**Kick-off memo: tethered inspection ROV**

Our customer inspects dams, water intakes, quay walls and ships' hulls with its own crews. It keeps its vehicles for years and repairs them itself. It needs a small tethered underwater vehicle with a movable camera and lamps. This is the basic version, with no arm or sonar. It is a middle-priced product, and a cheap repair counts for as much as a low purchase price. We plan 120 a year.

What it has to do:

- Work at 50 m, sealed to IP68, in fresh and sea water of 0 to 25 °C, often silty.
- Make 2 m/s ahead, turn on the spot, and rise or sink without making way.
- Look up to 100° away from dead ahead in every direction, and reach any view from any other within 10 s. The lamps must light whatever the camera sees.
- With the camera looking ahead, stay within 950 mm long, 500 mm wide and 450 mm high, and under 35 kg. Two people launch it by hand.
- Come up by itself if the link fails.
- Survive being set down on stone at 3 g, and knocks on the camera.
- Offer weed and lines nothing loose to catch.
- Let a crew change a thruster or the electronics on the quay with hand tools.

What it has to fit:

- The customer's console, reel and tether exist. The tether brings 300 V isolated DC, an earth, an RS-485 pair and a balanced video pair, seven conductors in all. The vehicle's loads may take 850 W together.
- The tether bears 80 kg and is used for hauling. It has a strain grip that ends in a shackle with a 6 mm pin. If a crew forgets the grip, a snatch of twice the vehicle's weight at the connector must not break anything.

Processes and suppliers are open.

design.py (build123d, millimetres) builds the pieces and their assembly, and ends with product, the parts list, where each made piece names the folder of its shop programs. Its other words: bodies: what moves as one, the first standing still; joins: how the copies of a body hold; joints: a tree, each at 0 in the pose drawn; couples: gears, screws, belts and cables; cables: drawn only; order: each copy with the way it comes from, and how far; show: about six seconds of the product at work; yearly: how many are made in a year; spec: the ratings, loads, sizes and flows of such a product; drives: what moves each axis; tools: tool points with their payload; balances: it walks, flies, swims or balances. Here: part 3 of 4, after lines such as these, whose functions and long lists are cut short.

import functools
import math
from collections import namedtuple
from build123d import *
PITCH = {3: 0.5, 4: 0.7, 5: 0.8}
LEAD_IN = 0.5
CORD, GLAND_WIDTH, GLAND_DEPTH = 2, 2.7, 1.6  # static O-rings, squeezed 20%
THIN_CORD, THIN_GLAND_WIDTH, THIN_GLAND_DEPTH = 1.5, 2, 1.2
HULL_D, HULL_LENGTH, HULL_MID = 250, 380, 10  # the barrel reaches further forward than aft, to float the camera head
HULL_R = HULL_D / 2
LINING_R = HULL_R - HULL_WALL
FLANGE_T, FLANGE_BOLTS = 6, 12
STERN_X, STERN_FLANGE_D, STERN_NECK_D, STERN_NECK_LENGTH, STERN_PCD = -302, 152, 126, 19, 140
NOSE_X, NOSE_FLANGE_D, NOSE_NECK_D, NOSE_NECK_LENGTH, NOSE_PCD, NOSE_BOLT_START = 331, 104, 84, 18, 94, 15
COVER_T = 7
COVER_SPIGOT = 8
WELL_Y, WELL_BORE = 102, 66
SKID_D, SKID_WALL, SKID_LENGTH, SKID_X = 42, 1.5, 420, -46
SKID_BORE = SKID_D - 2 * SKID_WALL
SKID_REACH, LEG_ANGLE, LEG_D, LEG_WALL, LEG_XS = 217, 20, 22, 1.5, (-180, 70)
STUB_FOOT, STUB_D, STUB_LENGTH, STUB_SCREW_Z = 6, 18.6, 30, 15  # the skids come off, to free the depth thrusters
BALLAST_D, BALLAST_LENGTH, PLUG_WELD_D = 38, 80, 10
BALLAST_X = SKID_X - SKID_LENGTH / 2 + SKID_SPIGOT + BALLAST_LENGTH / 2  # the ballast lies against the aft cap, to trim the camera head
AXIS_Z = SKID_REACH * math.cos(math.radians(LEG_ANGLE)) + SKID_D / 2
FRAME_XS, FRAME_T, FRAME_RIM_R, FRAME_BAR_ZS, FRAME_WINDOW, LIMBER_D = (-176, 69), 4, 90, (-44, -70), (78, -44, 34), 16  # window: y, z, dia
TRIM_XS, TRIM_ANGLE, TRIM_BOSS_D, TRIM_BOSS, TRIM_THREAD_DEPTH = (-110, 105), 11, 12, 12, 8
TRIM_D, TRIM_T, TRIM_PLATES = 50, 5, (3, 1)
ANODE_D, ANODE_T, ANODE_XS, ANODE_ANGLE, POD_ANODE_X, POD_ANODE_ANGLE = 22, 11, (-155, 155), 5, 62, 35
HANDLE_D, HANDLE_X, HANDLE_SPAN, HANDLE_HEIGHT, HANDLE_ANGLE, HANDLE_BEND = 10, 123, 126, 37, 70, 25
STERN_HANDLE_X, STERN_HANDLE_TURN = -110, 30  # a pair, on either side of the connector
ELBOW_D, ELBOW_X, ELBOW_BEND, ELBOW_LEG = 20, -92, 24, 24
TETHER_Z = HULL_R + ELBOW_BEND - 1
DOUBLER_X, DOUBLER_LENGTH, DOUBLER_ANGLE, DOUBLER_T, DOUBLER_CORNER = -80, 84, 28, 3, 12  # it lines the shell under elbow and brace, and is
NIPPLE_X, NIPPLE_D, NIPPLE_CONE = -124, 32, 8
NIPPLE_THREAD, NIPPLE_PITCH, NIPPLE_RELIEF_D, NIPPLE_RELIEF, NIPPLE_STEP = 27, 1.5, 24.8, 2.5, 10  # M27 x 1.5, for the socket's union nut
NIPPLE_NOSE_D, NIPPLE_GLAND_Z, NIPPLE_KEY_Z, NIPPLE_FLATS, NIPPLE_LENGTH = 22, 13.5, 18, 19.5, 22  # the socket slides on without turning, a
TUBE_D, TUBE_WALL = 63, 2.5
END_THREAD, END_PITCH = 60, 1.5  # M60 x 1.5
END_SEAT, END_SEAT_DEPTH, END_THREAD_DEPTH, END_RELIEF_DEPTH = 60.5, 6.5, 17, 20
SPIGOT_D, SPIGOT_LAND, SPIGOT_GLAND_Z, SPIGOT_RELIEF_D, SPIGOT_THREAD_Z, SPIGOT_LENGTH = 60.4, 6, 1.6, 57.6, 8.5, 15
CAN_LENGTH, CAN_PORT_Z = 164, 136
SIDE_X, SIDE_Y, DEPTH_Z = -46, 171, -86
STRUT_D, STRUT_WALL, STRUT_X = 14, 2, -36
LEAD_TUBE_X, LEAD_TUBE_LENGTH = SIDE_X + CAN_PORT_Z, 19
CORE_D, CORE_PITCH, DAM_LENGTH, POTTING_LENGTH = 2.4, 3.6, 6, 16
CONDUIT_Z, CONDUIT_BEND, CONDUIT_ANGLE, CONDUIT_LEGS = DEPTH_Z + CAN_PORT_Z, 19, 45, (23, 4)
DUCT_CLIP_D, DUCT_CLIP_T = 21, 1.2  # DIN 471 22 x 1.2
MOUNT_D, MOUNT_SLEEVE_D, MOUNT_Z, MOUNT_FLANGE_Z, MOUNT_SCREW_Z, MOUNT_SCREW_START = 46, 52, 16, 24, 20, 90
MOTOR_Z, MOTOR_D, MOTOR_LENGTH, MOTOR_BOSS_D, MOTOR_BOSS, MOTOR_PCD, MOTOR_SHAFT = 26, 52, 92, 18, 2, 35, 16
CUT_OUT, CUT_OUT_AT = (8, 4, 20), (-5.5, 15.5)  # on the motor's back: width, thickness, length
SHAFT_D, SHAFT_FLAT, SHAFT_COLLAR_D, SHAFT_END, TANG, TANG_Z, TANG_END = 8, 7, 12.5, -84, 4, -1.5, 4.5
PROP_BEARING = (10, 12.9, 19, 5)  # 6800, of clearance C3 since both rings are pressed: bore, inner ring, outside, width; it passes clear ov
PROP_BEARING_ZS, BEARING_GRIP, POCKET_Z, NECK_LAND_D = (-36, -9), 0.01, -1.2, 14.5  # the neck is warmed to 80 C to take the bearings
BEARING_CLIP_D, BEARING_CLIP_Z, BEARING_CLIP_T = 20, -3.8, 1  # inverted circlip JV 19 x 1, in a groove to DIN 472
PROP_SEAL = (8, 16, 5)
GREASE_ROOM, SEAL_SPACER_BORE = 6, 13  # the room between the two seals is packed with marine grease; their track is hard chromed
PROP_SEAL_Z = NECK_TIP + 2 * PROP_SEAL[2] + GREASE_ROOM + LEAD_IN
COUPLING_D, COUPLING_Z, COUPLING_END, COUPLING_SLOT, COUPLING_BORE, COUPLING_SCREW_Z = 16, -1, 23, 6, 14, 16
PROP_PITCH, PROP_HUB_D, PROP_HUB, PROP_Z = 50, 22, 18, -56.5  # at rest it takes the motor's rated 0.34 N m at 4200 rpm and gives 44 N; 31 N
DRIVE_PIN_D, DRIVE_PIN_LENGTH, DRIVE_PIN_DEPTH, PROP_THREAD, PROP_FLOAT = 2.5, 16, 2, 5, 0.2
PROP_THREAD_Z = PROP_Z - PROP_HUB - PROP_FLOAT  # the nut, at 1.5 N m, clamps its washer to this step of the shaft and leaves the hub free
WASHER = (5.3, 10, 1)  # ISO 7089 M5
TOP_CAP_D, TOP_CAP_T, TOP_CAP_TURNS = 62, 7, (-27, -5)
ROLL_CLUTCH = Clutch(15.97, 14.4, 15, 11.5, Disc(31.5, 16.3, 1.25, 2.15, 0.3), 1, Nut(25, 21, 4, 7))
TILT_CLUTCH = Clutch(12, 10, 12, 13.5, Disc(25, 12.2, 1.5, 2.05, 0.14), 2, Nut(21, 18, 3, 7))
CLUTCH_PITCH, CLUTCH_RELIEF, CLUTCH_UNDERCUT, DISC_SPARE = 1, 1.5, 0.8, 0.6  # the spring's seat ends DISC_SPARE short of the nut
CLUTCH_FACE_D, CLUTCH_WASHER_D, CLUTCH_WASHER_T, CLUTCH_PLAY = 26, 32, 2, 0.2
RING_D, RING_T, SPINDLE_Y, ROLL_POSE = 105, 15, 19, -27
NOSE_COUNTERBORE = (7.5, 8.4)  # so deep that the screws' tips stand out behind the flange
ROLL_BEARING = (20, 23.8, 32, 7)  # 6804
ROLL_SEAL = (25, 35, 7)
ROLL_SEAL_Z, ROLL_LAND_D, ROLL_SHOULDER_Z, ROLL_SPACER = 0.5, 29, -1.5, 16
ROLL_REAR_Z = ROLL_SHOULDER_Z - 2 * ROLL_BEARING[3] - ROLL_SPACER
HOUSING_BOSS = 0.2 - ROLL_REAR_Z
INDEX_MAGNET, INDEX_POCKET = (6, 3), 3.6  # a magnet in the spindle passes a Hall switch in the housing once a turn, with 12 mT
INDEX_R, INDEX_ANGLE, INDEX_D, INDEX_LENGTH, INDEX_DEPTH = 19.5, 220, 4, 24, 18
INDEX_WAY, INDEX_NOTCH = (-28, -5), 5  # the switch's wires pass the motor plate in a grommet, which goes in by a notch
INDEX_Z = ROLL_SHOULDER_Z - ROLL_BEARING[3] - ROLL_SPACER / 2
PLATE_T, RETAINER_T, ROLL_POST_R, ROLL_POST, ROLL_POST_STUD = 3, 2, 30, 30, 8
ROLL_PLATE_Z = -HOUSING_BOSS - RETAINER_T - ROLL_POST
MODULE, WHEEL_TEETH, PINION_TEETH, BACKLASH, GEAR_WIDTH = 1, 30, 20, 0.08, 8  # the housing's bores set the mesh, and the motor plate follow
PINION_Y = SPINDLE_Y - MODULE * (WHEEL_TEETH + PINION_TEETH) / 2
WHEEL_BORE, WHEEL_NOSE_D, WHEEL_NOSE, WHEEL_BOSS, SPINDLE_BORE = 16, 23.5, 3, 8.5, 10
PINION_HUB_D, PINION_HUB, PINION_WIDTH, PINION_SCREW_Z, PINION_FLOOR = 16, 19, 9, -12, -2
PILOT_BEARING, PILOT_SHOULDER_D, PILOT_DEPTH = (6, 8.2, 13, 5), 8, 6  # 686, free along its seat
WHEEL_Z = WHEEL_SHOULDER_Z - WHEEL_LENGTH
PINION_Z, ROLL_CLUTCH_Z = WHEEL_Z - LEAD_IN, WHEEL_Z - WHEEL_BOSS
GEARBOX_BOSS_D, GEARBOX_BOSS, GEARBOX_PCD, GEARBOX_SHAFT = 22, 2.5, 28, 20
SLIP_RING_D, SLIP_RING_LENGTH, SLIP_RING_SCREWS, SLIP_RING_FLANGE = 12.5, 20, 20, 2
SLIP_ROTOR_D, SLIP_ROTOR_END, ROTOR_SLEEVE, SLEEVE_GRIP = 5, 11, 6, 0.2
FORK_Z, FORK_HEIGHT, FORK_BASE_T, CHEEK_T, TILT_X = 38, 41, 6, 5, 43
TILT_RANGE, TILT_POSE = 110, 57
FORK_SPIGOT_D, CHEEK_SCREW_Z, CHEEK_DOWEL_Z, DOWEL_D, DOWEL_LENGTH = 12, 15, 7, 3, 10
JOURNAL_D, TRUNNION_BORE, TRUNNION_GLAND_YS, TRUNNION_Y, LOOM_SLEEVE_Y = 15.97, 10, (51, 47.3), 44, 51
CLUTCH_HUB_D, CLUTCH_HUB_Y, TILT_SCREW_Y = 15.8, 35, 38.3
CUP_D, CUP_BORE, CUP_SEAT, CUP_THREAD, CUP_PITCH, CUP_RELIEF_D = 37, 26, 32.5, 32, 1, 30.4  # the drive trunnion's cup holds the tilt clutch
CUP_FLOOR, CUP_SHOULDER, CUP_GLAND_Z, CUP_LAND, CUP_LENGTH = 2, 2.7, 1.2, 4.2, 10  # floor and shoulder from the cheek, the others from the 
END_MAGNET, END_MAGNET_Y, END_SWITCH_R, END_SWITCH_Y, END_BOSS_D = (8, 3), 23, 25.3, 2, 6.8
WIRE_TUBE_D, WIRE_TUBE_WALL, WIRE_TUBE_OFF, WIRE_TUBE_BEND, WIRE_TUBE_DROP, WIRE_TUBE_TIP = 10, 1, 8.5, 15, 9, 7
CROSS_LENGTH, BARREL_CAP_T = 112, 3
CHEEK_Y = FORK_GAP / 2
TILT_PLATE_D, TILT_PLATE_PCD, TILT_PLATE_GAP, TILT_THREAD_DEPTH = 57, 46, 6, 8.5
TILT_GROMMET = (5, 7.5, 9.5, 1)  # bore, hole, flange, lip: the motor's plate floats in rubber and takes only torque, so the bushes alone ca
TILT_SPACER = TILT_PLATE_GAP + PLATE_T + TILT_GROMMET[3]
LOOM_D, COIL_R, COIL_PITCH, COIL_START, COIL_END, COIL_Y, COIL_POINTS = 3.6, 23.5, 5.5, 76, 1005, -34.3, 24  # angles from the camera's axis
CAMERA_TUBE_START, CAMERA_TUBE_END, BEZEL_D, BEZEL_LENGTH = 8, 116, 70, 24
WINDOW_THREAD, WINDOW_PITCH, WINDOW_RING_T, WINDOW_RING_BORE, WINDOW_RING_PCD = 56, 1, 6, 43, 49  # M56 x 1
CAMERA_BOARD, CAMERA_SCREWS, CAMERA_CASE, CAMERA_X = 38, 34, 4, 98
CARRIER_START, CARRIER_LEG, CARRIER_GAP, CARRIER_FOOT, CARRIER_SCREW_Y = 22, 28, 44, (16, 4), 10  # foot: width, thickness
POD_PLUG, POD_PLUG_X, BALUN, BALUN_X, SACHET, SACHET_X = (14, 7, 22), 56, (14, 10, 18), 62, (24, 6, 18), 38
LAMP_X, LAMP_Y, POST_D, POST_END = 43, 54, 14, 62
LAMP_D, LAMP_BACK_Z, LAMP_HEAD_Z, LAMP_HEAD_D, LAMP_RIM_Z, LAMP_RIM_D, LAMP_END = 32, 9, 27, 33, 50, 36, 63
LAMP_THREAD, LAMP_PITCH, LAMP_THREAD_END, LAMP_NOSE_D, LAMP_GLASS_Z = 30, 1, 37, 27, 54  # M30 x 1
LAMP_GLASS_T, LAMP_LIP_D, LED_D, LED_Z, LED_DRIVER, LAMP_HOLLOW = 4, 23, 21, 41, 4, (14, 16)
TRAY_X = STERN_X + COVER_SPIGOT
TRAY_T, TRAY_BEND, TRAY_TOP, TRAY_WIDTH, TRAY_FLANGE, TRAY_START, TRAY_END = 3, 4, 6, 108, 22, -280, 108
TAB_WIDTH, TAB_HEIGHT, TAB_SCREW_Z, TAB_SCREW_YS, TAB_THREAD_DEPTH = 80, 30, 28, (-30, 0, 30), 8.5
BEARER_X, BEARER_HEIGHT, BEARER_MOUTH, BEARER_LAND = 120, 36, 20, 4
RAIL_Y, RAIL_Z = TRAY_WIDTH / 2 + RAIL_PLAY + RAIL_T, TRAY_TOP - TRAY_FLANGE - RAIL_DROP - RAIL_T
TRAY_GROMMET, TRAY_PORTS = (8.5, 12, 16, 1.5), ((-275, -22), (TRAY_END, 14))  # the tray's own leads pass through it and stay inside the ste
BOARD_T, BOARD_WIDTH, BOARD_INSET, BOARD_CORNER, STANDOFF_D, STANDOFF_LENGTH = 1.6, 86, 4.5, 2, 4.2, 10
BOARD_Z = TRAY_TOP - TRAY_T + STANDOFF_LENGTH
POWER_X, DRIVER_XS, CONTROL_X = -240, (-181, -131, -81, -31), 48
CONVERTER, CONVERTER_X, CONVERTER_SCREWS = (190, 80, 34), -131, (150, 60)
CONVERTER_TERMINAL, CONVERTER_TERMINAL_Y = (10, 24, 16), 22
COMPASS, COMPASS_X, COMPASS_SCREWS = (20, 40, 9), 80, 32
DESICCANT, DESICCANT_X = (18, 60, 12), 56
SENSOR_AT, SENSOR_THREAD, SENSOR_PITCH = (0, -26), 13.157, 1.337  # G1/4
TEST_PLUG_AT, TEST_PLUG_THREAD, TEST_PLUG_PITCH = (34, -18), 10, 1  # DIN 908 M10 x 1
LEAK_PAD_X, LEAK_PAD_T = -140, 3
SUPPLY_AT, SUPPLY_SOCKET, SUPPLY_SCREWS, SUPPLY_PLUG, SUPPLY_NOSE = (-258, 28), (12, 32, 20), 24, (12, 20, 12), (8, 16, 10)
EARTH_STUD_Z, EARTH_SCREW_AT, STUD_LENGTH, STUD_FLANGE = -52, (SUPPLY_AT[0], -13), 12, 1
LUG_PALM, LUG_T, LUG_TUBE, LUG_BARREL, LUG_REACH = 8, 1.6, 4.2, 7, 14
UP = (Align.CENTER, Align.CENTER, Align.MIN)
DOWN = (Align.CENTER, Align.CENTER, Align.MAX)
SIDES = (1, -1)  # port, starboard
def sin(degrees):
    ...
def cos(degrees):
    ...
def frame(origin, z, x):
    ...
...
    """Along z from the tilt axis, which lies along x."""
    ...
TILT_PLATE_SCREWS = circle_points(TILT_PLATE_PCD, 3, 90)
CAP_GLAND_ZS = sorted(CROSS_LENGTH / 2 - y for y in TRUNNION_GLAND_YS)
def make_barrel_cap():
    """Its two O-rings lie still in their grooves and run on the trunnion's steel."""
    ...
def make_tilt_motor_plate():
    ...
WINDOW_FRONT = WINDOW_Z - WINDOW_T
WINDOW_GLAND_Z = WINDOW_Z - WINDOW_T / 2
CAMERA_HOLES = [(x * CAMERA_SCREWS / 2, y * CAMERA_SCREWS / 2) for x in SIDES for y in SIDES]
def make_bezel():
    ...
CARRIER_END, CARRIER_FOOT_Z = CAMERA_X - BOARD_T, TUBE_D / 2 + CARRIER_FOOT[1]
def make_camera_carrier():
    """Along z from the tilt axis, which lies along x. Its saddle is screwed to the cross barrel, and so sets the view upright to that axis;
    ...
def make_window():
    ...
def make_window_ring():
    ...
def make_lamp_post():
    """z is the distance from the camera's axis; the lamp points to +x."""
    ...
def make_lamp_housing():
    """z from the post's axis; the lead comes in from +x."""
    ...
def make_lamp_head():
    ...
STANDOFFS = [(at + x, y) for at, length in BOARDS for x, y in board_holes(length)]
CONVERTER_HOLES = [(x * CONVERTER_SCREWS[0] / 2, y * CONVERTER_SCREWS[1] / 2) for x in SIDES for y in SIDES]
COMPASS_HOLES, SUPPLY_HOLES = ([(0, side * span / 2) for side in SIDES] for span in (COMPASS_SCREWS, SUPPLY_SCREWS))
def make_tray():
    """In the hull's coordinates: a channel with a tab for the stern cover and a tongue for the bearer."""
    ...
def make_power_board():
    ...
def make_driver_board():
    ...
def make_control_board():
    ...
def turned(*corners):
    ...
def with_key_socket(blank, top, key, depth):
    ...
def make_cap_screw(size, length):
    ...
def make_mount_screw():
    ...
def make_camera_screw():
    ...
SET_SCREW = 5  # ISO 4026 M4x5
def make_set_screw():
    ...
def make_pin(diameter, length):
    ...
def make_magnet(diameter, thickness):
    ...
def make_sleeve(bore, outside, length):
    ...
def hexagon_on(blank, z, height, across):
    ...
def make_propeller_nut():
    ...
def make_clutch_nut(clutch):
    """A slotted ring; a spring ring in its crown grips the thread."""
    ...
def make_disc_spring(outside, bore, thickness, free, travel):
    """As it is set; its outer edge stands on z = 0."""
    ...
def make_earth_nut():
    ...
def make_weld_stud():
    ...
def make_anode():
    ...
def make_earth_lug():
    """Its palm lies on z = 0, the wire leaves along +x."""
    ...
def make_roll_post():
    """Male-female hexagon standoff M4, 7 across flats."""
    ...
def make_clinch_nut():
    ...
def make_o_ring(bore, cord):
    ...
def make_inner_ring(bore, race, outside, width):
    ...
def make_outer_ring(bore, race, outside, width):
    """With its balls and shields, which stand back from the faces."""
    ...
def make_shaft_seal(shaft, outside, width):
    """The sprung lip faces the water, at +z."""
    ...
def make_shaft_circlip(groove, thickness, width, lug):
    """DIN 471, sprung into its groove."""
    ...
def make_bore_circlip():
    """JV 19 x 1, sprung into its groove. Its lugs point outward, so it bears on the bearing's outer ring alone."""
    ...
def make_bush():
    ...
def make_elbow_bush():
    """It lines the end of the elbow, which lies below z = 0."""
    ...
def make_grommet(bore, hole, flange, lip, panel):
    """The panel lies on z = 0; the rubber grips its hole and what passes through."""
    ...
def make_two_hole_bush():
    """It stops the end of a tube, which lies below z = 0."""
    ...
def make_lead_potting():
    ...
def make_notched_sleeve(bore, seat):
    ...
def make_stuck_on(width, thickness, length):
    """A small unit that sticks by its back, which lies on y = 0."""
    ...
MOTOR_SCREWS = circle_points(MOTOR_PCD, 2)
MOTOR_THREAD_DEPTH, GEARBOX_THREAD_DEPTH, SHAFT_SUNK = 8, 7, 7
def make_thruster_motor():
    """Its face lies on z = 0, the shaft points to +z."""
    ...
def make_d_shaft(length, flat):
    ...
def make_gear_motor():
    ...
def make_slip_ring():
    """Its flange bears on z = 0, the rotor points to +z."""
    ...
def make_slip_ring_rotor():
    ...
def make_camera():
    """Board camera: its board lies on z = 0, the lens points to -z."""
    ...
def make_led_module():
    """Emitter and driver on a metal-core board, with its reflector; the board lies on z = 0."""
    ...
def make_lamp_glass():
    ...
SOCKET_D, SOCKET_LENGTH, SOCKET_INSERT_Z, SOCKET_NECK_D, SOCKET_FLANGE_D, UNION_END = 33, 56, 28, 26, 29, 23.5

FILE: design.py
def make_socket_nut():
    """The socket's captive union nut; z aft from the nipple's shoulder."""
    room, lip = SOCKET_FLANGE_D + 0.4, SOCKET_NECK_D + 0.2
    return turned((NIPPLE_THREAD, LEAD_IN), (SOCKET_D, LEAD_IN, LEAD_IN), (SOCKET_D, UNION_END, LEAD_IN), (lip, UNION_END), (lip, NIPPLE_KEY_Z), (room, NIPPLE_KEY_Z),
                  (room, NIPPLE_STEP - LEAD_IN), (NIPPLE_THREAD, NIPPLE_STEP - LEAD_IN))


def make_tether_socket():
    """z aft from the nipple's shoulder."""
    collar, key = UNION_END + 1, NIPPLE_KEY_Z + LEAD_IN
    with BuildPart() as part:
        revolve(half_section((NIPPLE_SEAT, NIPPLE_STEP, LEAD_IN), (SOCKET_FLANGE_D, NIPPLE_STEP), *gland(SOCKET_FLANGE_D, SOCKET_NECK_D, NIPPLE_KEY_Z, collar)[:3], (SOCKET_D, collar), (SOCKET_D, SOCKET_INSERT_Z, 1),
                             (27, SOCKET_INSERT_Z), (27, SOCKET_LENGTH), (24, SOCKET_LENGTH), (24, SOCKET_LENGTH + 9, 1), (0, SOCKET_LENGTH + 9),
                             (0, SOCKET_INSERT_Z), (NIPPLE_BORE, SOCKET_INSERT_Z), (NIPPLE_BORE, key), (NIPPLE_SEAT, key)), Axis.Z)
        with BuildSketch(Plane.XY.offset(key)):
            Circle(NIPPLE_SEAT / 2)
            Rectangle(NIPPLE_FLATS + 0.2, SOCKET_D, mode=Mode.INTERSECT)
        extrude(amount=NIPPLE_LENGTH - NIPPLE_KEY_Z, mode=Mode.SUBTRACT)
        with Locations(*[radial(12, 39, angle) for angle in (35, 215)]):
            Box(10, 20, 3, align=UP, mode=Mode.SUBTRACT)  # spanner flats
    return part.part


def make_tether_plug():
    """With its knurled coupling nut; z aft from the socket's shoulder."""
    with BuildPart() as plug:
        revolve(half_section((24, 0), (30, 0, 1), (30, 12, 1), (26, 12), (26, 15, LEAD_IN), (23, 15), (23, 31, 1), (14, 31), (14, 38), (0, 38), (0, 9), (24, 9)), Axis.Z)
        with Locations((0, 0, 1.5)), PolarLocations(15.2, 36):
            Cylinder(0.7, 9, align=UP, mode=Mode.SUBTRACT)
        with Locations(*[radial(10.5, 25, angle) for angle in (100, 280)]):
            Box(10, 20, 3, align=UP, mode=Mode.SUBTRACT)
    return plug.part


def make_gland_nut():
    return hexagon_on(turned((14, 0), (19.5, 0, 1), (19.5, 10, 1.2), (16, 10), (16, 15, "R", 3), (8.5, 15), (8.5, 4), (14, 4)), 0, 10, 17)


def make_converter():
    """Its cooling face lies on z = 0; both terminal blocks are aft, the input to port."""
    length, width, height = CONVERTER
    with BuildPart() as converter:
        Box(length, width, height, align=DOWN)
        chamfer(converter.edges().filter_by(Axis.X).group_by(Axis.Z)[0], 3)
        with Locations(*CONVERTER_HOLES):
            Hole(3 / 2, 7)
        with Locations(*[(-(length + CONVERTER_TERMINAL[0]) / 2, side * CONVERTER_TERMINAL_Y, -CONVERTER_TERMINAL[2]) for side in SIDES]):
            Box(*CONVERTER_TERMINAL)
    return converter.part


def make_supply_socket():
    """It hangs under z = 0 and opens downward; one corner of its mouth is the key."""
    with BuildPart() as part:
        Box(*SUPPLY_SOCKET, align=DOWN)
        fillet(part.edges().filter_by(Axis.Z), 1.5)
        with Locations(*SUPPLY_HOLES):
            Hole(3 / 2, 7)
        extrude(Plane.XY.offset(-SUPPLY_SOCKET[2]) * supply_nose(0.2), SUPPLY_NOSE[2], mode=Mode.SUBTRACT)
    return part.part


def supply_nose(play):
    with BuildSketch() as nose:
        Rectangle(SUPPLY_NOSE[0] + play, SUPPLY_NOSE[1] + play)
        chamfer(nose.vertices().group_by(Axis.X)[0].sort_by(Axis.Y)[0], 2)
    return nose.sketch


def make_supply_plug():
    """Its shoulder lies on z = 0."""
    with BuildPart() as plug:
        Box(*SUPPLY_PLUG, align=DOWN)
        fillet(plug.edges().filter_by(Axis.Z), 1.5)
        extrude(supply_nose(0), SUPPLY_NOSE[2] - LEAD_IN)
    return plug.part

def make_compass():
    with BuildPart() as compass:
        Box(*COMPASS, align=DOWN)
        fillet(compass.edges().filter_by(Axis.Z), 3)
        with Locations(*COMPASS_HOLES):
            Hole(3 / 2, 7)
    return compass.part


def make_desiccant():
    with BuildPart() as pack:
        Box(*DESICCANT, align=DOWN)
        fillet(pack.edges().group_by(Axis.Z)[0], 4)
    return pack.part


def make_leak_pad():
    """It sticks in the bilge; in the hull's coordinates."""
    with BuildPart() as pad:
        extrude(Plane.YZ * annulus(2 * LINING_R, 2 * (LINING_R - LEAK_PAD_T)), 15, both=True)
        Box(30, 16, HULL_D, align=DOWN, mode=Mode.INTERSECT)
    return pad.part


SENSOR_SEAL, PLUG_SEAL = (13.74, 20.57, 2), (10.7, 16, 1.5)  # bonded seals G1/4 and M10
SENSOR_LENGTH = 32


def make_depth_sensor():
    """Its collar bears on z = 0."""
    return hexagon_on(turned((0, -6), (4, -6), (4, -12), (SENSOR_THREAD, -12, 0.8), (SENSOR_THREAD, 0), (25, 0, 1.5), (25, 8, 1.5), (21, 8), (21, SENSOR_LENGTH, 1), (0, SENSOR_LENGTH)), 0, 8, 22)


def make_test_plug():
    return with_key_socket(turned((0, -8), (TEST_PLUG_THREAD, -8, 0.7), (TEST_PLUG_THREAD, 0), (14, 0), (14, 3, LEAD_IN), (0, 3)), 3, 5, 5)


# ================================================================ places
HULL = Pos(0, 0, AXIS_Z)
FLIP = Rot(180, 0, 0)


def fore(x, z=0):
    return HULL * frame((x, 0, z), (1, 0, 0), (0, 1, 0))


def aft(x, z=0):
    return HULL * frame((x, 0, z), (-1, 0, 0), (0, -1, 0))


def under(x, angle, side):
    """A place on the hull's belly, so far from the keel, with z pointing outward and y toward the keel."""
    return HULL * Rot(side * angle, 0, 0) * frame((x, 0, -HULL_R), (0, 0, -1), (side, 0, 0))


STERN, NOSE = aft(STERN_X), fore(NOSE_X)
# Ducts, skid, conduit and lamp to port mirror those to starboard
SKIDS = [HULL * Rot(side * LEG_ANGLE, 0, 0) * Pos(SKID_X, 0, -SKID_REACH) for side in SIDES]
SKID_TUBES = [place * Rot(-side * (90 + LEG_ANGLE), 0, 0) for place, side in zip(SKIDS, SIDES)]
LEGS = [under(x, LEG_ANGLE, side) for side in SIDES for x in LEG_XS]
TRIMS = [under(x, TRIM_ANGLE, side) for side in SIDES for x in TRIM_XS]
TRIM_STACKS = [place * Pos(0, 0, TRIM_BOSS + k * TRIM_T) for place, count in zip(TRIMS, 2 * TRIM_PLATES) for k in range(count)]
LEG_SCREWS = [place * radial(LEG_D / 2, STUB_SCREW_Z, 90) for place in LEGS]
HANDLES = [HULL * Pos(HANDLE_X, 0, HULL_R), *[HULL * Rot(-side * STERN_HANDLE_TURN, 0, 0) * Pos(STERN_HANDLE_X, 0, HULL_R) for side in SIDES]]
TETHER = aft(NIPPLE_X, TETHER_Z)
THRUSTER_NAMES = ("port thruster", "starboard thruster", "port depth thruster", "starboard depth thruster")
THRUSTERS = [HULL * frame((SIDE_X, side * SIDE_Y, 0), (1, 0, 0), (0, -side, 0)) for side in SIDES]
THRUSTERS += [HULL * frame((0, side * WELL_Y, DEPTH_Z), (0, 0, 1), (-cos(CONDUIT_ANGLE), side * sin(CONDUIT_ANGLE), 0)) for side in SIDES]
CONDUITS = [HULL * Pos(0, side * WELL_Y, CONDUIT_Z) * Rot(90 - side * 90, 0, 0) for side in SIDES]
CABLE_BUSHES = [place * radial(TUBE_D / 2 + LEAD_TUBE_LENGTH, CAN_PORT_Z, 0) for place in THRUSTERS[:2]]
CABLE_BUSHES += [place * frame(conduit_corners()[0], (0, -1, 0), (0, 0, 1)) for place in CONDUITS]
ELBOW_BUSH = HULL * Pos(ELBOW_X, 0, TETHER_Z) * Pos(elbow_corners()[0]) * FLIP
CAN_ENDS = [place * Pos(0, 0, CAN_LENGTH) * FLIP for place in THRUSTERS]
MOTORS = [place * Pos(0, 0, MOTOR_Z) * FLIP for place in THRUSTERS]
CUT_OUTS = [place * frame((*CUT_OUT_AT, MOTOR_Z + MOTOR_LENGTH), (1, 0, 0), (0, -1, 0)) for place in THRUSTERS]
ROLL_AXIS = NOSE * Pos(0, SPINDLE_Y)
FORK = HULL * Pos(NOSE_X + FORK_Z, 0, SPINDLE_Y) * Rot(ROLL_POSE, 0, 0)
SPINDLE = FORK * frame((-FORK_Z, 0, 0), (1, 0, 0), WIRE_TUBE_CORNER - WIRE_TUBE_START)
SPINDLE_TURN = 180 + ROLL_POSE + math.degrees(math.atan(WIRE_TUBE_DROP / WIRE_TUBE_Y))
PINION_TURN = 180 / PINION_TEETH - (SPINDLE_TURN + 90) * WHEEL_TEETH / PINION_TEETH  # a gap faces the wheel's tooth, and the set screw looks out between two posts
ROLL_MOTOR = NOSE * Pos(0, PINION_Y, ROLL_PLATE_Z - PLATE_T) * Rot(0, 0, 90)
PINION = NOSE * Pos(0, PINION_Y, PINION_Z) * Rot(0, 0, PINION_TURN)
SLIP_RING = ROLL_AXIS * Pos(0, 0, ROLL_PLATE_Z - PLATE_T)
CABLE_TRUNNION = FORK * frame((TILT_X, 0, 0), (0, -1, 0), WIRE_TUBE_CORNER - WIRE_TUBE_END)
DRIVE_TRUNNION = FORK * frame((TILT_X, 0, 0), (0, 1, 0), (cos(TILT_POSE), 0, -sin(TILT_POSE)))
CLUTCHES = [SPINDLE * Pos(0, 0, ROLL_CLUTCH_Z) * FLIP, DRIVE_TRUNNION * Pos(0, 0, TILT_CLUTCH_Y)]
POD = FORK * Pos(TILT_X, 0, 0) * Rot(0, TILT_POSE, 0)
CROSS_BARREL = POD * frame((0, 0, 0), (0, 1, 0), (1, 0, 0))
BARREL_CAPS = [POD * frame((0, side * CROSS_LENGTH / 2, 0), (0, -side, 0), (0, 0, 1)) for side in SIDES]
TILT_PLATE = BARREL_CAPS[0] * Pos(0, 0, SPIGOT_LENGTH + TILT_PLATE_GAP)
TILT_MOTOR = TILT_PLATE * Pos(0, 0, PLATE_T) * FLIP
BEZEL = POD * frame((CAMERA_TUBE_END, 0, 0), (-1, 0, 0), (0, 1, 0))
CAMERA_TUBE = POD * frame((0, 0, 0), (1, 0, 0), (0, 1, 0))
CAMERA = BEZEL * Pos(0, 0, CAMERA_TUBE_END - CAMERA_X)
CARRIER_LEGS = [CAMERA_TUBE * Rot(0, 0, turn) * Pos(0, CARRIER_GAP / 2) for turn in (0, 180)]
LAMPS = [POD * frame((LAMP_X, side * LAMP_Y, 0), (1, 0, 0), (0, -side, 0)) for side in SIDES]
ANODES = [*[under(x, ANODE_ANGLE, 1) for x in ANODE_XS], CAMERA_TUBE * radial(TUBE_D / 2, POD_ANODE_X, POD_ANODE_ANGLE)]
INDEX_SWITCHES = [NOSE * Pos(*INDEX_AT, INDEX_DEPTH - HOUSING_BOSS - INDEX_LENGTH), *[CROSS_BARREL * at for at in END_SWITCHES]]
INDEX_GROMMET = NOSE * Pos(*INDEX_WAY, ROLL_PLATE_Z - PLATE_T)
UNDER_TRAY = HULL * Pos(0, 0, TRAY_TOP - TRAY_T)
SUPPLY = UNDER_TRAY * Pos(*SUPPLY_AT)
EARTH_STUD = aft(FRAME_XS[0], EARTH_STUD_Z)  # in line with the stern neck, for a straight driver
EARTH_LUGS = [*[EARTH_STUD * Pos(0, 0, STUD_FLANGE + k * LUG_T) * Rot(0, 0, 180 * (1 - k)) for k in range(2)], UNDER_TRAY * Pos(*EARTH_SCREW_AT) * FLIP * Rot(0, 0, -90)]
SENSOR = STERN * Pos(*SENSOR_AT, -COVER_SPIGOT) * FLIP
TEST_PLUG = STERN * Pos(*TEST_PLUG_AT, COVER_T)
SET_SCREW_R = SHAFT_FLAT - SHAFT_D / 2 + SET_SCREW
SPIGOT_RING = Pos(0, 0, SPIGOT_GLAND_Z + GLAND_WIDTH / 2)

if __name__ == "__main__":
    skid, skid_cap, skid_nose, skid_leg, leg_stub, ballast, well = make_skid(), make_skid_cap(), make_skid_nose(), make_skid_leg(), make_leg_stub(), make_ballast_bar(), make_thruster_well()
    skid_well, handle = make_skid_well(), make_handle()
    can, strut, lead_tube, conduit = make_thruster_can(), make_thruster_strut(), make_lead_tube(), make_thruster_conduit()
    thruster_neck, mount, shaft, coupling, duct = make_thruster_neck(), make_motor_mount(), make_propeller_shaft(), make_coupling(), make_duct()
    right_propeller, left_propeller, nose_cone, top_cap = make_right_propeller(), make_left_propeller(), make_nose_cone(), make_top_cap()
    motor, motor_shaft, gear_motor, gear_motor_shaft = make_thruster_motor(), make_d_shaft(MOTOR_SHAFT, 12), make_gear_motor(), make_d_shaft(GEARBOX_SHAFT, 17)
    prop_inner, prop_outer, prop_seal = make_inner_ring(*PROP_BEARING), make_outer_ring(*PROP_BEARING), make_shaft_seal(*PROP_SEAL)
    roll_inner, roll_outer, roll_seal = make_inner_ring(*ROLL_BEARING), make_outer_ring(*ROLL_BEARING), make_shaft_seal(*ROLL_SEAL)
    bore_circlip, duct_circlip = make_bore_circlip(), make_shaft_circlip(DUCT_CLIP_D, DUCT_CLIP_T, 2.8, 4.2)
    drive_pin, washer, nut, mount_screw, set_screw = make_pin(DRIVE_PIN_D, DRIVE_PIN_LENGTH), make_sleeve(*WASHER), make_propeller_nut(), make_mount_screw(), make_set_screw()
    roll_post, dowel, bush, spacer, barrel_cap = make_roll_post(), make_pin(DOWEL_D, DOWEL_LENGTH), make_bush(), make_sleeve(3.2, TILT_GROMMET[0], TILT_SPACER), make_barrel_cap()
    lamp_post, lamp_housing, lamp_head, led, glass = make_lamp_post(), make_lamp_housing(), make_lamp_head(), make_led_module(), make_lamp_glass()
    standoff, clinch_nut, driver_board, trim_plate = make_sleeve(3, STANDOFF_D, STANDOFF_LENGTH), make_clinch_nut(), make_driver_board(), make_trim_plate()
    tilt_disc, index_switch, earth_lug, weld_stud, anode = make_disc_spring(*TILT_CLUTCH.disc), make_pin(INDEX_D, INDEX_LENGTH), make_earth_lug(), make_weld_stud(), make_anode()
    hull_frame, rail, trim_boss, seal_spacer, camera_screw = make_hull_frame(), make_tray_rail(), make_trim_boss(), make_seal_spacer(), make_camera_screw()
    cable_bush, potting, cut_out = make_two_hole_bush(), make_lead_potting(), make_stuck_on(*CUT_OUT)
    tilt_grommet, tray_grommet = make_grommet(*TILT_GROMMET, PLATE_T), make_grommet(*TRAY_GROMMET, TRAY_T)
    roll_bearing_zs = (ROLL_SHOULDER_Z - ROLL_BEARING[3], ROLL_REAR_Z)
    assembly = Compound(children=[
        HULL * make_hull_barrel(),  # Hull barrel-1
        *[HULL * Rot(0, 0, turn) * well for turn in (0, 180)],  # Thruster well
        fore(HULL_MID - HULL_LENGTH / 2) * make_stern_head(),  # Stern head-1
        aft(HULL_MID + HULL_LENGTH / 2) * make_nose_head(),  # Nose head-1
        STERN * make_stern_neck(),  # Stern neck-1
        NOSE * make_nose_neck(),  # Nose neck-1
        fore(BEARER_X) * make_tray_bearer(),  # Tray bearer-1
        *[fore(x) * hull_frame for x in FRAME_XS],  # Hull frame
        *[HULL * Pos(TRAY_START + RAIL_LENGTH / 2, side * RAIL_Y, RAIL_Z) * Rot(0, 0, 90 + 90 * side) * rail for side in SIDES],  # Tray rail
        *[place * trim_boss for place in TRIMS],  # Trim boss
        *[place * trim_plate for place in TRIM_STACKS],  # Trim plate
        *[place * Pos(0, 0, TRIM_BOSS + TRIM_PLATES[0] * TRIM_T) * make_cap_screw(4, 20) for place in TRIMS[0::2]],  # Aft trim screw
        *[place * Pos(0, 0, TRIM_BOSS + TRIM_PLATES[1] * TRIM_T) * make_cap_screw(4, 12) for place in TRIMS[1::2]],  # Forward trim screw
        *[place * weld_stud for place in ANODES],  # Anode stud
        *[place * Pos(0, 0, STUD_FLANGE) * anode for place in ANODES],  # Anode
        *[place * skid for place in SKID_TUBES],  # Skid
        *[place * Pos(SKID_WELL_AT) * skid_well for place in SKID_TUBES],  # Skid well
        *[place * Rot(0, -90, 0) * Pos(0, 0, SKID_LENGTH / 2) * skid_cap for place in SKIDS],  # Skid cap
        *[place * Rot(0, 90, 0) * Pos(0, 0, SKID_LENGTH / 2) * skid_nose for place in SKIDS],  # Skid nose
        *[place * Pos(BALLAST_X - SKID_X, 0, (BALLAST_D - SKID_BORE) / 2) * Rot(0, 90, 0) * ballast for place in SKID_TUBES],  # Ballast bar
        *[place * leg_stub for place in LEGS],  # Leg stub
        *[place * Pos(0, 0, STUB_FOOT) * skid_leg for place in LEGS],  # Skid leg
        *[place * make_cap_screw(4, 12) for place in LEG_SCREWS],  # Leg screw
        *[place * handle for place in HANDLES],  # Handle
        HULL * Pos(ELBOW_X, 0, TETHER_Z) * make_tether_elbow(),  # Tether elbow-1
        HULL * BRACE * make_elbow_brace(),  # Elbow brace-1
        HULL * Pos(DOUBLER_X, 0) * Rot(180 - DOUBLER_ANGLE / 2, 0, 0) * make_elbow_doubler(),  # Elbow doubler-1
        TETHER * make_connector_nipple(),  # Connector nipple-1
        TETHER * Pos(0, 0, NIPPLE_GLAND_Z + GLAND_WIDTH / 2) * make_o_ring(18.5, CORD),  # Connector O-ring-1
        TETHER * make_tether_socket(),  # Tether socket-1
        TETHER * make_socket_nut(),  # Socket nut-1
        TETHER * Pos(0, 0, SOCKET_LENGTH) * make_tether_plug(),  # Tether plug-1
        TETHER * Pos(0, 0, SOCKET_LENGTH + 34) * make_gland_nut(),  # Tether gland nut-1
        *[place * can for place in THRUSTERS],  # Thruster can
        *[HULL * frame((STRUT_X, side * HULL_R, 0), (0, side, 0), (1, 0, 0)) * strut for side in SIDES],  # Thruster strut
        *[place * radial(TUBE_D / 2, CAN_PORT_Z, 0) * lead_tube for place in THRUSTERS[:2]],  # Lead tube
        *[place * conduit for place in CONDUITS],  # Thruster conduit
        *[place * cable_bush for place in CABLE_BUSHES],  # Cable bush
        *[place * Pos(0, 0, -DAM_LENGTH - POTTING_LENGTH) * potting for place in CABLE_BUSHES],  # Lead potting
        ELBOW_BUSH * make_elbow_bush(),  # Elbow bush-1
        *[place * thruster_neck for place in THRUSTERS],  # Thruster neck
        *[place * nose_cone for place in CAN_ENDS[:2]],  # Nose cone
        *[place * Rot(0, 0, CONDUIT_ANGLE + turn) * top_cap for place, turn in zip(CAN_ENDS[2:], TOP_CAP_TURNS)],  # Top cap
        *[place * SPIGOT_RING * make_o_ring(57, CORD) for place in (*THRUSTERS, *CAN_ENDS, *BARREL_CAPS, BEZEL)],  # End O-ring
        *[place * mount for place in THRUSTERS],  # Motor mount
        *[place * at * mount_screw for place in THRUSTERS for at in mount_screw_places()],  # Mount screw
        *[place * motor for place in MOTORS],  # Thruster motor
        *[place * motor_shaft for place in MOTORS],  # Thruster motor shaft
        *[place * cut_out for place in CUT_OUTS],  # Motor cut-out
        *[place * Pos(x, y, MOUNT_Z) * FLIP * make_cap_screw(4, 16) for place in THRUSTERS for x, y in MOTOR_SCREWS],  # Motor screw
        *[place * coupling for place in THRUSTERS],  # Coupling
        *[place * radial(SET_SCREW_R, COUPLING_SCREW_Z, 0) * set_screw for place in THRUSTERS],  # Set screw
        *[place * shaft for place in THRUSTERS],  # Propeller shaft
        *[place * Pos(0, 0, z) * prop_inner for place in THRUSTERS for z in PROP_BEARING_ZS],  # Shaft bearing inner
        *[place * Pos(0, 0, z) * prop_outer for place in THRUSTERS for z in PROP_BEARING_ZS],  # Shaft bearing outer
        *[place * Pos(0, 0, BEARING_CLIP_Z) * bore_circlip for place in THRUSTERS],  # Bearing circlip
        *[place * Pos(0, 0, PROP_SEAL_Z - k * (PROP_SEAL[2] + GREASE_ROOM)) * FLIP * prop_seal for place in THRUSTERS for k in range(2)],  # Shaft seal
        *[place * Pos(0, 0, PROP_SEAL_Z - PROP_SEAL[2]) * FLIP * seal_spacer for place in THRUSTERS],  # Seal spacer
        *[place * duct for place in THRUSTERS],  # Duct
        *[place * Pos(0, 0, DUCT_CLIP_Z - DUCT_CLIP_T) * duct_circlip for place in THRUSTERS],  # Duct circlip
        *[place * radial(-DRIVE_PIN_LENGTH / 2, DRIVE_PIN_Z, 90) * drive_pin for place in THRUSTERS],  # Drive pin
        *[place * Pos(0, 0, PROP_Z) * left_propeller for place in THRUSTERS[0::2]],  # Left propeller
        *[place * Pos(0, 0, PROP_Z) * right_propeller for place in THRUSTERS[1::2]],  # Right propeller
        *[place * Pos(0, 0, PROP_THREAD_Z) * FLIP * washer for place in THRUSTERS],  # Propeller washer
        *[place * Pos(0, 0, PROP_THREAD_Z - WASHER[2]) * FLIP * nut for place in THRUSTERS],  # Propeller nut
        NOSE * make_roll_housing(),  # Roll housing-1
        NOSE * Pos(0, 0, -GLAND_DEPTH / 2) * make_o_ring(75, CORD),  # Nose O-ring-1
        *[NOSE * Pos(x, y, RING_T - NOSE_COUNTERBORE[1]) * make_cap_screw(4, 16) for x, y in NOSE_BOLTS],  # Nose screw
        *[ROLL_AXIS * Pos(0, 0, ROLL_SEAL_Z + k * ROLL_SEAL[2]) * roll_seal for k in range(2)],  # Spindle seal
        *[ROLL_AXIS * Pos(0, 0, z) * roll_inner for z in roll_bearing_zs],  # Spindle bearing inner
        *[ROLL_AXIS * Pos(0, 0, z) * roll_outer for z in roll_bearing_zs],  # Spindle bearing outer
        ROLL_AXIS * Pos(0, 0, ROLL_REAR_Z + ROLL_BEARING[3]) * make_bearing_spacer(),  # Bearing spacer-1
        NOSE * Pos(0, 0, -HOUSING_BOSS - RETAINER_T) * make_bearing_retainer(),  # Bearing retainer-1
        *[NOSE * Pos(x, y, -HOUSING_BOSS - RETAINER_T) * FLIP * roll_post for x, y in ROLL_POSTS],  # Roll post
        NOSE * Pos(0, 0, ROLL_PLATE_Z - PLATE_T) * make_roll_motor_plate(),  # Roll motor plate-1
        INDEX_GROMMET * tilt_grommet,  # Index grommet-1
        *[NOSE * Pos(x, y, ROLL_PLATE_Z - PLATE_T) * FLIP * make_cap_screw(4, 10) for x, y in ROLL_POSTS],  # Post screw
        *[place * gear_motor for place in (ROLL_MOTOR, TILT_MOTOR)],  # Gear motor
        PINION * Pos(0, 0, ROLL_PLATE_Z - PLATE_T - PINION_Z) * gear_motor_shaft,  # Gear motor shaft-1
        DRIVE_TRUNNION * Pos(0, 0, TILT_PLATE_Y - PLATE_T) * gear_motor_shaft,  # Gear motor shaft-2
        *[place * Pos(x, y, PLATE_T) * make_cap_screw(3, 8) for place in (ROLL_MOTOR, TILT_MOTOR) for x, y in GEARBOX_SCREWS],  # Gearbox screw
        PINION * make_roll_pinion(),  # Roll pinion-1
        PINION * Pos(0, 0, PILOT_Z) * make_inner_ring(*PILOT_BEARING),  # Pinion bearing inner-1
        PINION * Pos(0, 0, PILOT_Z) * make_outer_ring(*PILOT_BEARING),  # Pinion bearing outer-1
        SPINDLE * Pos(0, 0, WHEEL_Z) * make_roll_wheel(),  # Roll wheel-1
        PINION * radial(SET_SCREW_R, PINION_SCREW_Z, 0) * set_screw,  # Set screw-5
        DRIVE_TRUNNION * radial(SET_SCREW_R, TILT_SCREW_Y, 0) * set_screw,  # Set screw-6
        CLUTCHES[0] * make_clutch_washer(),  # Clutch washer-1
        CLUTCHES[0] * Pos(0, 0, CLUTCH_WASHER_T) * make_disc_spring(*ROLL_CLUTCH.disc),  # Disc spring-1
        CLUTCHES[0] * Pos(0, 0, clutch_stack(ROLL_CLUTCH)) * make_clutch_nut(ROLL_CLUTCH),  # Clutch nut-1
        DRIVE_TRUNNION * make_clutch_shaft(),  # Clutch shaft-1
        CLUTCHES[1] * make_clutch_lining(),  # Clutch lining-1
        *[CLUTCHES[1] * Pos(0, 0, clutch_stack(TILT_CLUTCH, 1)) * Rot(turn, 0, 0) * tilt_disc for turn in (180, 0)],  # Tilt disc spring
        CLUTCHES[1] * Pos(0, 0, clutch_stack(TILT_CLUTCH)) * make_clutch_nut(TILT_CLUTCH),  # Tilt clutch nut-1
        DRIVE_TRUNNION * Pos(0, 0, CUP_Y + CUP_GLAND_Z + THIN_GLAND_WIDTH / 2) * make_o_ring(30, THIN_CORD),  # Clutch O-ring-1
        DRIVE_TRUNNION * Pos(0, 0, CUP_Y) * make_clutch_cover(),  # Clutch cover-1
        SLIP_RING * make_slip_ring(),  # Slip ring-1
        SLIP_RING * make_slip_ring_rotor(),  # Slip ring rotor-1
        SLIP_RING * Pos(0, 0, SLIP_ROTOR_END - ROTOR_SLEEVE) * make_notched_sleeve(SLIP_ROTOR_D, SPINDLE_BORE),  # Rotor sleeve-1
        CABLE_TRUNNION * Pos(0, 0, LOOM_SLEEVE_Y) * make_notched_sleeve(LOOM_D, TRUNNION_BORE),  # Loom sleeve-1

        *[SLIP_RING * Pos(x, y, -SLIP_RING_FLANGE) * FLIP * make_cap_screw(3, 5) for x, y in SLIP_RING_HOLES],  # Slip ring screw
        SPINDLE * make_spindle(),  # Spindle-1
        SPINDLE * radial(ROLL_BEARING[0] / 2 - INDEX_POCKET, INDEX_Z, 0) * make_magnet(*INDEX_MAGNET),  # Index magnet-1
        FORK * END_POCKET * Pos(0, 0, -INDEX_POCKET) * make_magnet(*END_MAGNET),  # End magnet-1
        *[place * index_switch for place in INDEX_SWITCHES],  # Index switch
        FORK * make_fork_base(),  # Fork base-1
        FORK * frame((0, -CHEEK_Y, 0), (0, -1, 0), (1, 0, 0)) * make_cable_cheek(),  # Cable cheek-1
        FORK * frame((0, CHEEK_Y, 0), (0, 1, 0), (1, 0, 0)) * make_drive_cheek(),  # Drive cheek-1
        *[FORK * frame((x, BOSS_Y, z), (0, 1, 0), (1, 0, 0)) * make_cap_screw(3, 12) for x, z in CHEEK_SCREWS],  # Cheek screw
        *[FORK * frame((x, CHEEK_Y - DOWEL_DEPTH, z), (0, 1, 0), (1, 0, 0)) * dowel for x, z in CHEEK_DOWELS],  # Cheek dowel
        CABLE_TRUNNION * make_cable_trunnion(),  # Cable trunnion-1
        DRIVE_TRUNNION * make_drive_trunnion(),  # Drive trunnion-1
        *[place * Pos(0, 0, z) * make_o_ring(15.5, THIN_CORD) for place in BARREL_CAPS for z in CAP_GLAND_ZS],  # Trunnion O-ring
        FORK * make_wire_tube(),  # Wire tube-1
        CROSS_BARREL * make_cross_barrel(),  # Cross barrel-1
        CROSS_BARREL * make_loom_cage(),  # Loom cage-1
        CAMERA_TUBE * make_camera_tube(),  # Camera tube-1
        *[place * barrel_cap for place in BARREL_CAPS],  # Barrel cap
        *[place * Pos(0, 0, -BARREL_CAP_T) * FLIP * bush for place in BARREL_CAPS],  # Tilt bush
        *[BARREL_CAPS[0] * Pos(x, y, SPIGOT_LENGTH) * spacer for x, y in TILT_PLATE_SCREWS],  # Tilt spacer
        TILT_PLATE * make_tilt_motor_plate(),  # Tilt motor plate-1
        *[TILT_PLATE * Pos(x, y) * tilt_grommet for x, y in TILT_PLATE_SCREWS],  # Tilt grommet
        *[BARREL_CAPS[0] * Pos(x, y, SPIGOT_LENGTH + TILT_SPACER) * make_cap_screw(3, 16) for x, y in TILT_PLATE_SCREWS],  # Tilt plate screw
        BEZEL * make_bezel(),  # Bezel-1
        BEZEL * Pos(0, 0, WINDOW_GLAND_Z) * make_o_ring(49.5, CORD),  # Window O-ring-1
        BEZEL * Pos(0, 0, WINDOW_FRONT) * make_window(),  # Window-1
        BEZEL * Pos(0, 0, WINDOW_FRONT - WINDOW_RING_T) * make_window_ring(),  # Window ring-1
        CAMERA_TUBE * make_camera_carrier(),  # Camera carrier-1
        CAMERA_TUBE * Pos(CARRIER_SCREW_Y, 0, CARRIER_FOOT_Z) * make_cap_screw(4, 8),  # Carrier screw-1
        CARRIER_LEGS[0] * Pos(0, 0, POD_PLUG_X) * make_stuck_on(*POD_PLUG),  # Pod plug-1
        CARRIER_LEGS[1] * Pos(0, 0, SACHET_X) * make_stuck_on(*SACHET),  # Pod desiccant-1
        CARRIER_LEGS[1] * Pos(0, 0, BALUN_X) * make_stuck_on(*BALUN),  # Video balun-1
        CAMERA * make_camera(),  # Camera-1
        *[CAMERA * Pos(x, y) * FLIP * camera_screw for x, y in CAMERA_HOLES],  # Camera screw
        *[POD * frame((LAMP_X, 0, 0), (0, side, 0), (1, 0, 0)) * lamp_post for side in SIDES],  # Lamp post
        *[place * lamp_housing for place in LAMPS],  # Lamp housing
        *[place * Pos(0, 0, LED_Z) * led for place in LAMPS],  # LED module
        *[place * Pos(0, 0, LAMP_GLASS_Z - THIN_GLAND_DEPTH / 2) * make_o_ring(23, THIN_CORD) for place in LAMPS],  # Lamp O-ring
        *[place * Pos(0, 0, LAMP_GLASS_Z) * glass for place in LAMPS],  # Lamp glass
        *[place * lamp_head for place in LAMPS],  # Lamp head
        STERN * make_stern_cover(),  # Stern cover-1
        STERN * Pos(0, 0, -GLAND_DEPTH / 2) * make_o_ring(117, CORD),  # Stern O-ring-1
        *[STERN * Pos(x, y, COVER_T) * make_cap_screw(4, 16) for x, y in circle_points(STERN_PCD, FLANGE_BOLTS)],  # Stern screw
        SENSOR * make_sleeve(*SENSOR_SEAL),  # Sensor seal-1
        SENSOR * Pos(0, 0, SENSOR_SEAL[2]) * make_depth_sensor(),  # Depth sensor-1
        TEST_PLUG * make_sleeve(*PLUG_SEAL),  # Plug seal-1
        TEST_PLUG * Pos(0, 0, PLUG_SEAL[2]) * make_test_plug(),  # Test plug-1
        HULL * make_tray(),  # Tray-1
        *[fore(TRAY_X + TRAY_T) * Pos(y, TAB_SCREW_Z) * make_cap_screw(4, 10) for y in TAB_SCREW_YS],  # Tray screw
        *[UNDER_TRAY * Pos(x, y) * standoff for x, y in STANDOFFS],  # Standoff
        HULL * Pos(POWER_X, 0, BOARD_Z) * make_power_board(),  # Power board-1
        *[HULL * Pos(x, 0, BOARD_Z) * driver_board for x in DRIVER_XS],  # Driver board
        HULL * Pos(CONTROL_X, 0, BOARD_Z) * make_control_board(),  # Control board-1
        *[HULL * Pos(x, y, BOARD_Z + BOARD_T) * make_cap_screw(3, 8) for x, y in STANDOFFS],  # Board screw
        UNDER_TRAY * Pos(CONVERTER_X, 0) * make_converter(),  # Converter-1
        *[HULL * Pos(CONVERTER_X + x, y, TRAY_TOP) * make_cap_screw(3, 8) for x, y in CONVERTER_HOLES],  # Converter screw
        UNDER_TRAY * Pos(COMPASS_X, 0) * make_compass(),  # Compass-1
        *[HULL * Pos(COMPASS_X + x, y, TRAY_TOP) * make_cap_screw(3, 8) for x, y in COMPASS_HOLES],  # Compass screw
        SUPPLY * make_supply_socket(),  # Supply socket-1
        SUPPLY * Pos(0, 0, -SUPPLY_SOCKET[2]) * make_supply_plug(),  # Supply plug-1
        *[SUPPLY * Pos(x, y, TRAY_T) * make_cap_screw(3, 8) for x, y in SUPPLY_HOLES],  # Supply screw
        HULL * Pos(*EARTH_SCREW_AT, TRAY_TOP) * clinch_nut,  # Tray nut-1
        EARTH_STUD * weld_stud,  # Earth stud-1
        *[place * earth_lug for place in EARTH_LUGS],  # Earth lug
        EARTH_STUD * Pos(0, 0, STUD_FLANGE + 2 * LUG_T) * make_earth_nut(),  # Earth nut-1
        EARTH_LUGS[2] * Pos(0, 0, LUG_T) * make_cap_screw(4, 8),  # Earth screw-1
        *[UNDER_TRAY * Pos(x, y) * tray_grommet for x, y in TRAY_PORTS],  # Tray grommet
        UNDER_TRAY * Pos(DESICCANT_X, 0) * make_desiccant(),  # Desiccant-1
        HULL * Pos(LEAK_PAD_X, 0) * make_leak_pad(),  # Leak sensor-1
    ])

STEEL, ALUMINIUM = "stainless steel 316", "aluminium 6061-T6"
YELLOW, BRIGHT = "#d9a318 paint", "stainless steel"


def made(name, material, finish, **more):
    return {name: {"folder": name.lower().replace(" ", "_"), "material": material, "finish": finish, **more}}


def bought(name, kind, **more):
    return {name: {"bought": kind, **more}}


def thread(male, diameter, pitch, z0, z1, at=(0, 0)):
    return {"male": male, "d": diameter, "pitch": pitch, "from": [*at, z0], "to": [*at, z1]}


def socket_thread(z, way):
    return thread(False, END_THREAD, END_PITCH, z + way * END_SEAT_DEPTH, z + way * END_THREAD_DEPTH)


def clutch_thread(clutch, z, way):
    return [thread(True, clutch.thread, CLUTCH_PITCH, z + way * clutch.end, z + way * (clutch_stack(clutch) - DISC_SPARE + CLUTCH_RELIEF))]


def copies(name, count, first=1):
    return [f"{name}-{k}" for k in range(first, first + count)]


def point(place, x=0, y=0, z=0):
    return list((place * Pos(x, y, z)).position)


def way(place, x=0, y=0, z=1):
    return list((place * Pos(x, y, z)).position - place.position)


def put(names, place=HULL, direction=(0, 0, 1), travel=30):
    return {"put": [names] if isinstance(names, str) else names, "from": way(place, *direction), "travel": travel}


def group(name, first, *steps):
    return {"group": name, "steps": [{"put": [first]}, *steps]}


SPIGOT_THREAD = [thread(True, END_THREAD, END_PITCH, SPIGOT_LENGTH, SPIGOT_THREAD_Z)]
THRUSTER_MOTOR = "brushed DC motor 52 mm, 24 V, 150 W, 4200 rpm, 0.34 N m, 7.8 A, with suppression capacitors"
GEAR_MOTOR = "planetary gear motor 36 mm, 12 V, 5 rpm, 2 N m, 0.4 A, open-collector encoder for 5 to 24 V, with suppression capacitors"
CONNECTOR = "underwater connector, 7 poles, 600 V, 10 A, keyed, with captive union nut, stainless steel 316"
CAPSULE = "capsule slip ring 12.5 mm, 12 ways, 2 A, with PTFE leads of 1000 mm"
SUPPLY_CONNECTOR = "keyed latching plug and panel socket, 3 poles, 600 V, 10 A, touch-proof, the earth making first and breaking last"
STAINLESS = {"material": STEEL, "finish": BRIGHT}
RUBBER = {"material": "rubber NBR", "finish": "black rubber"}
BACK, AHEAD, PORT, STARBOARD, BELOW = (0, 0, -1), (1, 0, 0), (0, 1, 0), (0, -1, 0), (0, 0, -1)
ASTERN = (-1, 0, 0)

pieces = {
    **{k: v for name in ("Hull barrel", "Thruster well", "Stern head", "Nose head", "Stern neck", "Nose neck", "Skid", "Skid cap", "Skid leg", "Leg stub", "Handle", "Tether elbow", "Elbow brace",
                         "Thruster strut", "Lead tube", "Thruster conduit", "Trim boss", "Skid nose") for k, v in made(name, STEEL, YELLOW).items()},
    **made("Propeller shaft", STEEL, BRIGHT, threads=[thread(True, PROP_THREAD, PITCH[PROP_THREAD], SHAFT_END, PROP_THREAD_Z - 2)]),
    **{k: v for name in ("Tray bearer", "Elbow doubler", "Ballast bar", "Coupling", "Fork base", "Cable cheek", "Drive cheek", "Cable trunnion", "Wire tube", "Lamp post", "Roll pinion",
                         "Clutch washer", "Trim plate", "Hull frame", "Tray rail") for k, v in made(name, STEEL, BRIGHT).items()},
    **made("Spindle", STEEL, BRIGHT, threads=clutch_thread(ROLL_CLUTCH, ROLL_CLUTCH_Z, -1)),
    **made("Drive trunnion", STEEL, BRIGHT, threads=[thread(True, CUP_THREAD, CUP_PITCH, CUP_Y + CUP_LENGTH, CUP_Y + CUP_LAND + CLUTCH_RELIEF)]),
    **made("Clutch shaft", "phosphor bronze", "bronze", threads=clutch_thread(TILT_CLUTCH, TILT_CLUTCH_Y, 1)),
    **made("Clutch cover", ALUMINIUM, "anodised aluminium", threads=[thread(False, CUP_THREAD, CUP_PITCH, *CUP_COVER_THREAD)]),
    **{k: v for name in ("Motor mount", "Bearing spacer", "Bearing retainer", "Roll motor plate", "Tilt motor plate", "Seal spacer") for k, v in made(name, ALUMINIUM, "aluminium").items()},
    **{k: v for name in ("Power board", "Driver board", "Control board") for k, v in made(name, "FR4", "green plastic").items()},
    **made("Connector nipple", STEEL, YELLOW, threads=[thread(True, NIPPLE_THREAD, NIPPLE_PITCH, NIPPLE_STEP, NIPPLE_RELIEF)]),
    **made("Thruster can", STEEL, YELLOW, threads=[socket_thread(0, 1), socket_thread(CAN_LENGTH, -1)]),
    **made("Thruster neck", ALUMINIUM, "#6b6b70 anodised aluminium", threads=SPIGOT_THREAD),
    **made("Nose cone", ALUMINIUM, "#4a4a52 anodised aluminium", threads=SPIGOT_THREAD),
    **made("Top cap", ALUMINIUM, "anodised aluminium", threads=SPIGOT_THREAD),
    **made("Duct", "PBT-GF30", "#141016 plastic"),
    **made("Left propeller", "PA12", "#1c1b20 plastic"),
    **made("Right propeller", "PA12", "#1c1b20 plastic"),
    **made("Stern cover", ALUMINIUM, YELLOW),
    **made("Tray", "aluminium 1050-H14", "aluminium"),
    **made("Roll housing", ALUMINIUM, "#2c2b30 anodised aluminium"),
    **made("Roll wheel", "phosphor bronze", "bronze"),
    **made("Clutch lining", "phosphor bronze", "bronze"),
    **made("Cross barrel", STEEL, BRIGHT, threads=[socket_thread(-CROSS_LENGTH / 2, 1), socket_thread(CROSS_LENGTH / 2, -1)]),
    **made("Camera tube", STEEL, BRIGHT, threads=[socket_thread(CAMERA_TUBE_END, -1)]),
    **made("Barrel cap", ALUMINIUM, "anodised aluminium", threads=SPIGOT_THREAD),
    **made("Bezel", ALUMINIUM, "#2c2b30 anodised aluminium", threads=[*SPIGOT_THREAD, thread(False, WINDOW_THREAD, WINDOW_PITCH, -BEZEL_LENGTH, WINDOW_FRONT - 1.5)]),
    **made("Window", "acrylic", "clear"),
    **made("Camera carrier", "PA12", "#1c1b20 plastic"),
    **made("Loom cage", "PA12", "#1c1b20 plastic"),
    **made("Window ring", ALUMINIUM, "#2c2b30 anodised aluminium", threads=[thread(True, WINDOW_THREAD, WINDOW_PITCH, WINDOW_RING_T, 0)]),
    **made("Lamp housing", STEEL, BRIGHT, threads=[thread(True, LAMP_THREAD, LAMP_PITCH, LAMP_THREAD_END, LAMP_HEAD_Z + 2.2)]),
    **made("Lamp head", ALUMINIUM, "#2c2b30 anodised aluminium", threads=[thread(False, LAMP_THREAD, LAMP_PITCH, LAMP_HEAD_Z, LAMP_THREAD_END + LEAD_IN)]),
    **made("Skid well", STEEL, YELLOW),
    **bought("Tether socket", CONNECTOR, **STAINLESS, grams=120, threads=[thread(True, 24, 1.5, SOCKET_LENGTH + 9, SOCKET_LENGTH)]),
    **bought("Socket nut", CONNECTOR, **STAINLESS, grams=45, threads=[thread(False, NIPPLE_THREAD, NIPPLE_PITCH, LEAD_IN, NIPPLE_STEP - LEAD_IN)]),
    **bought("Tether plug", CONNECTOR, **STAINLESS, grams=85, threads=[thread(False, 24, 1.5, 0, 9), thread(True, 14, 1, 38, 31)]),
    **bought("Tether gland nut", CONNECTOR, material="PA6", finish="#2c2b30 plastic", grams=3, threads=[thread(False, 14, 1, 0, 4)]),
    **bought("Thruster motor", THRUSTER_MOTOR, material="steel", finish="zinc steel", grams=820, threads=[thread(False, 4, PITCH[4], 0, -MOTOR_THREAD_DEPTH, at) for at in MOTOR_SCREWS]),
    **bought("Thruster motor shaft", THRUSTER_MOTOR, **STAINLESS, grams=9),
    **bought("Motor cut-out", "bimetal thermal cut-out, opens at 100 C, self-resetting, 24 V 15 A, insulated, with leads of 1.5 mm2", material="PBT-GF30", finish="white plastic", grams=3),
    **bought("Gear motor", GEAR_MOTOR, material="steel", finish="steel", grams=215, threads=[thread(False, 3, PITCH[3], 0, -GEARBOX_THREAD_DEPTH, at) for at in GEARBOX_SCREWS]),
    **bought("Gear motor shaft", GEAR_MOTOR, **STAINLESS, grams=11),
    **bought("Slip ring", CAPSULE, material="PA6", finish="black plastic", grams=10),
    **bought("Slip ring rotor", CAPSULE, material="PA6", finish="black plastic", grams=3),
    **{k: v for ring in ("inner", "outer") for k, v in bought(f"Shaft bearing {ring}", "BEARING 6800 C3", material="steel", finish="steel").items()},
    **{k: v for name, size in (("Spindle bearing", 6804), ("Pinion bearing", 686)) for ring in ("inner", "outer") for k, v in bought(f"{name} {ring}", f"BEARING {size}").items()},
    **bought("Shaft seal", "rotary shaft seal 8 x 16 x 5, pressure type, 10 bar, FKM", material="rubber FKM", finish="black rubber", grams=1.5),
    **bought("Spindle seal", "rotary shaft seal 25 x 35 x 7, pressure type, 10 bar, NBR", **RUBBER, grams=9),
    **{k: v for name, size in (("End", "57x2"), ("Connector", "18.5x2"), ("Nose", "75x2"), ("Stern", "117x2"), ("Window", "49.5x2"), ("Trunnion", "15.5x1.5"), ("Lamp", "23x1.5"),
                                   ("Clutch", "30x1.5"))
       for k, v in bought(f"{name} O-ring", f"ORING {size}", **RUBBER).items()},
    **bought("Bearing circlip", "inverted bore circlip JV 19 x 1, groove 20 x 1.1", material="spring steel", finish="blackened spring steel", grams=0.8, flexible=True),
    **bought("Duct circlip", "shaft circlip DIN 471 22 x 1.2, groove 21 x 1.3, stainless", material="stainless spring steel 301", finish=BRIGHT, grams=1.5, flexible=True),
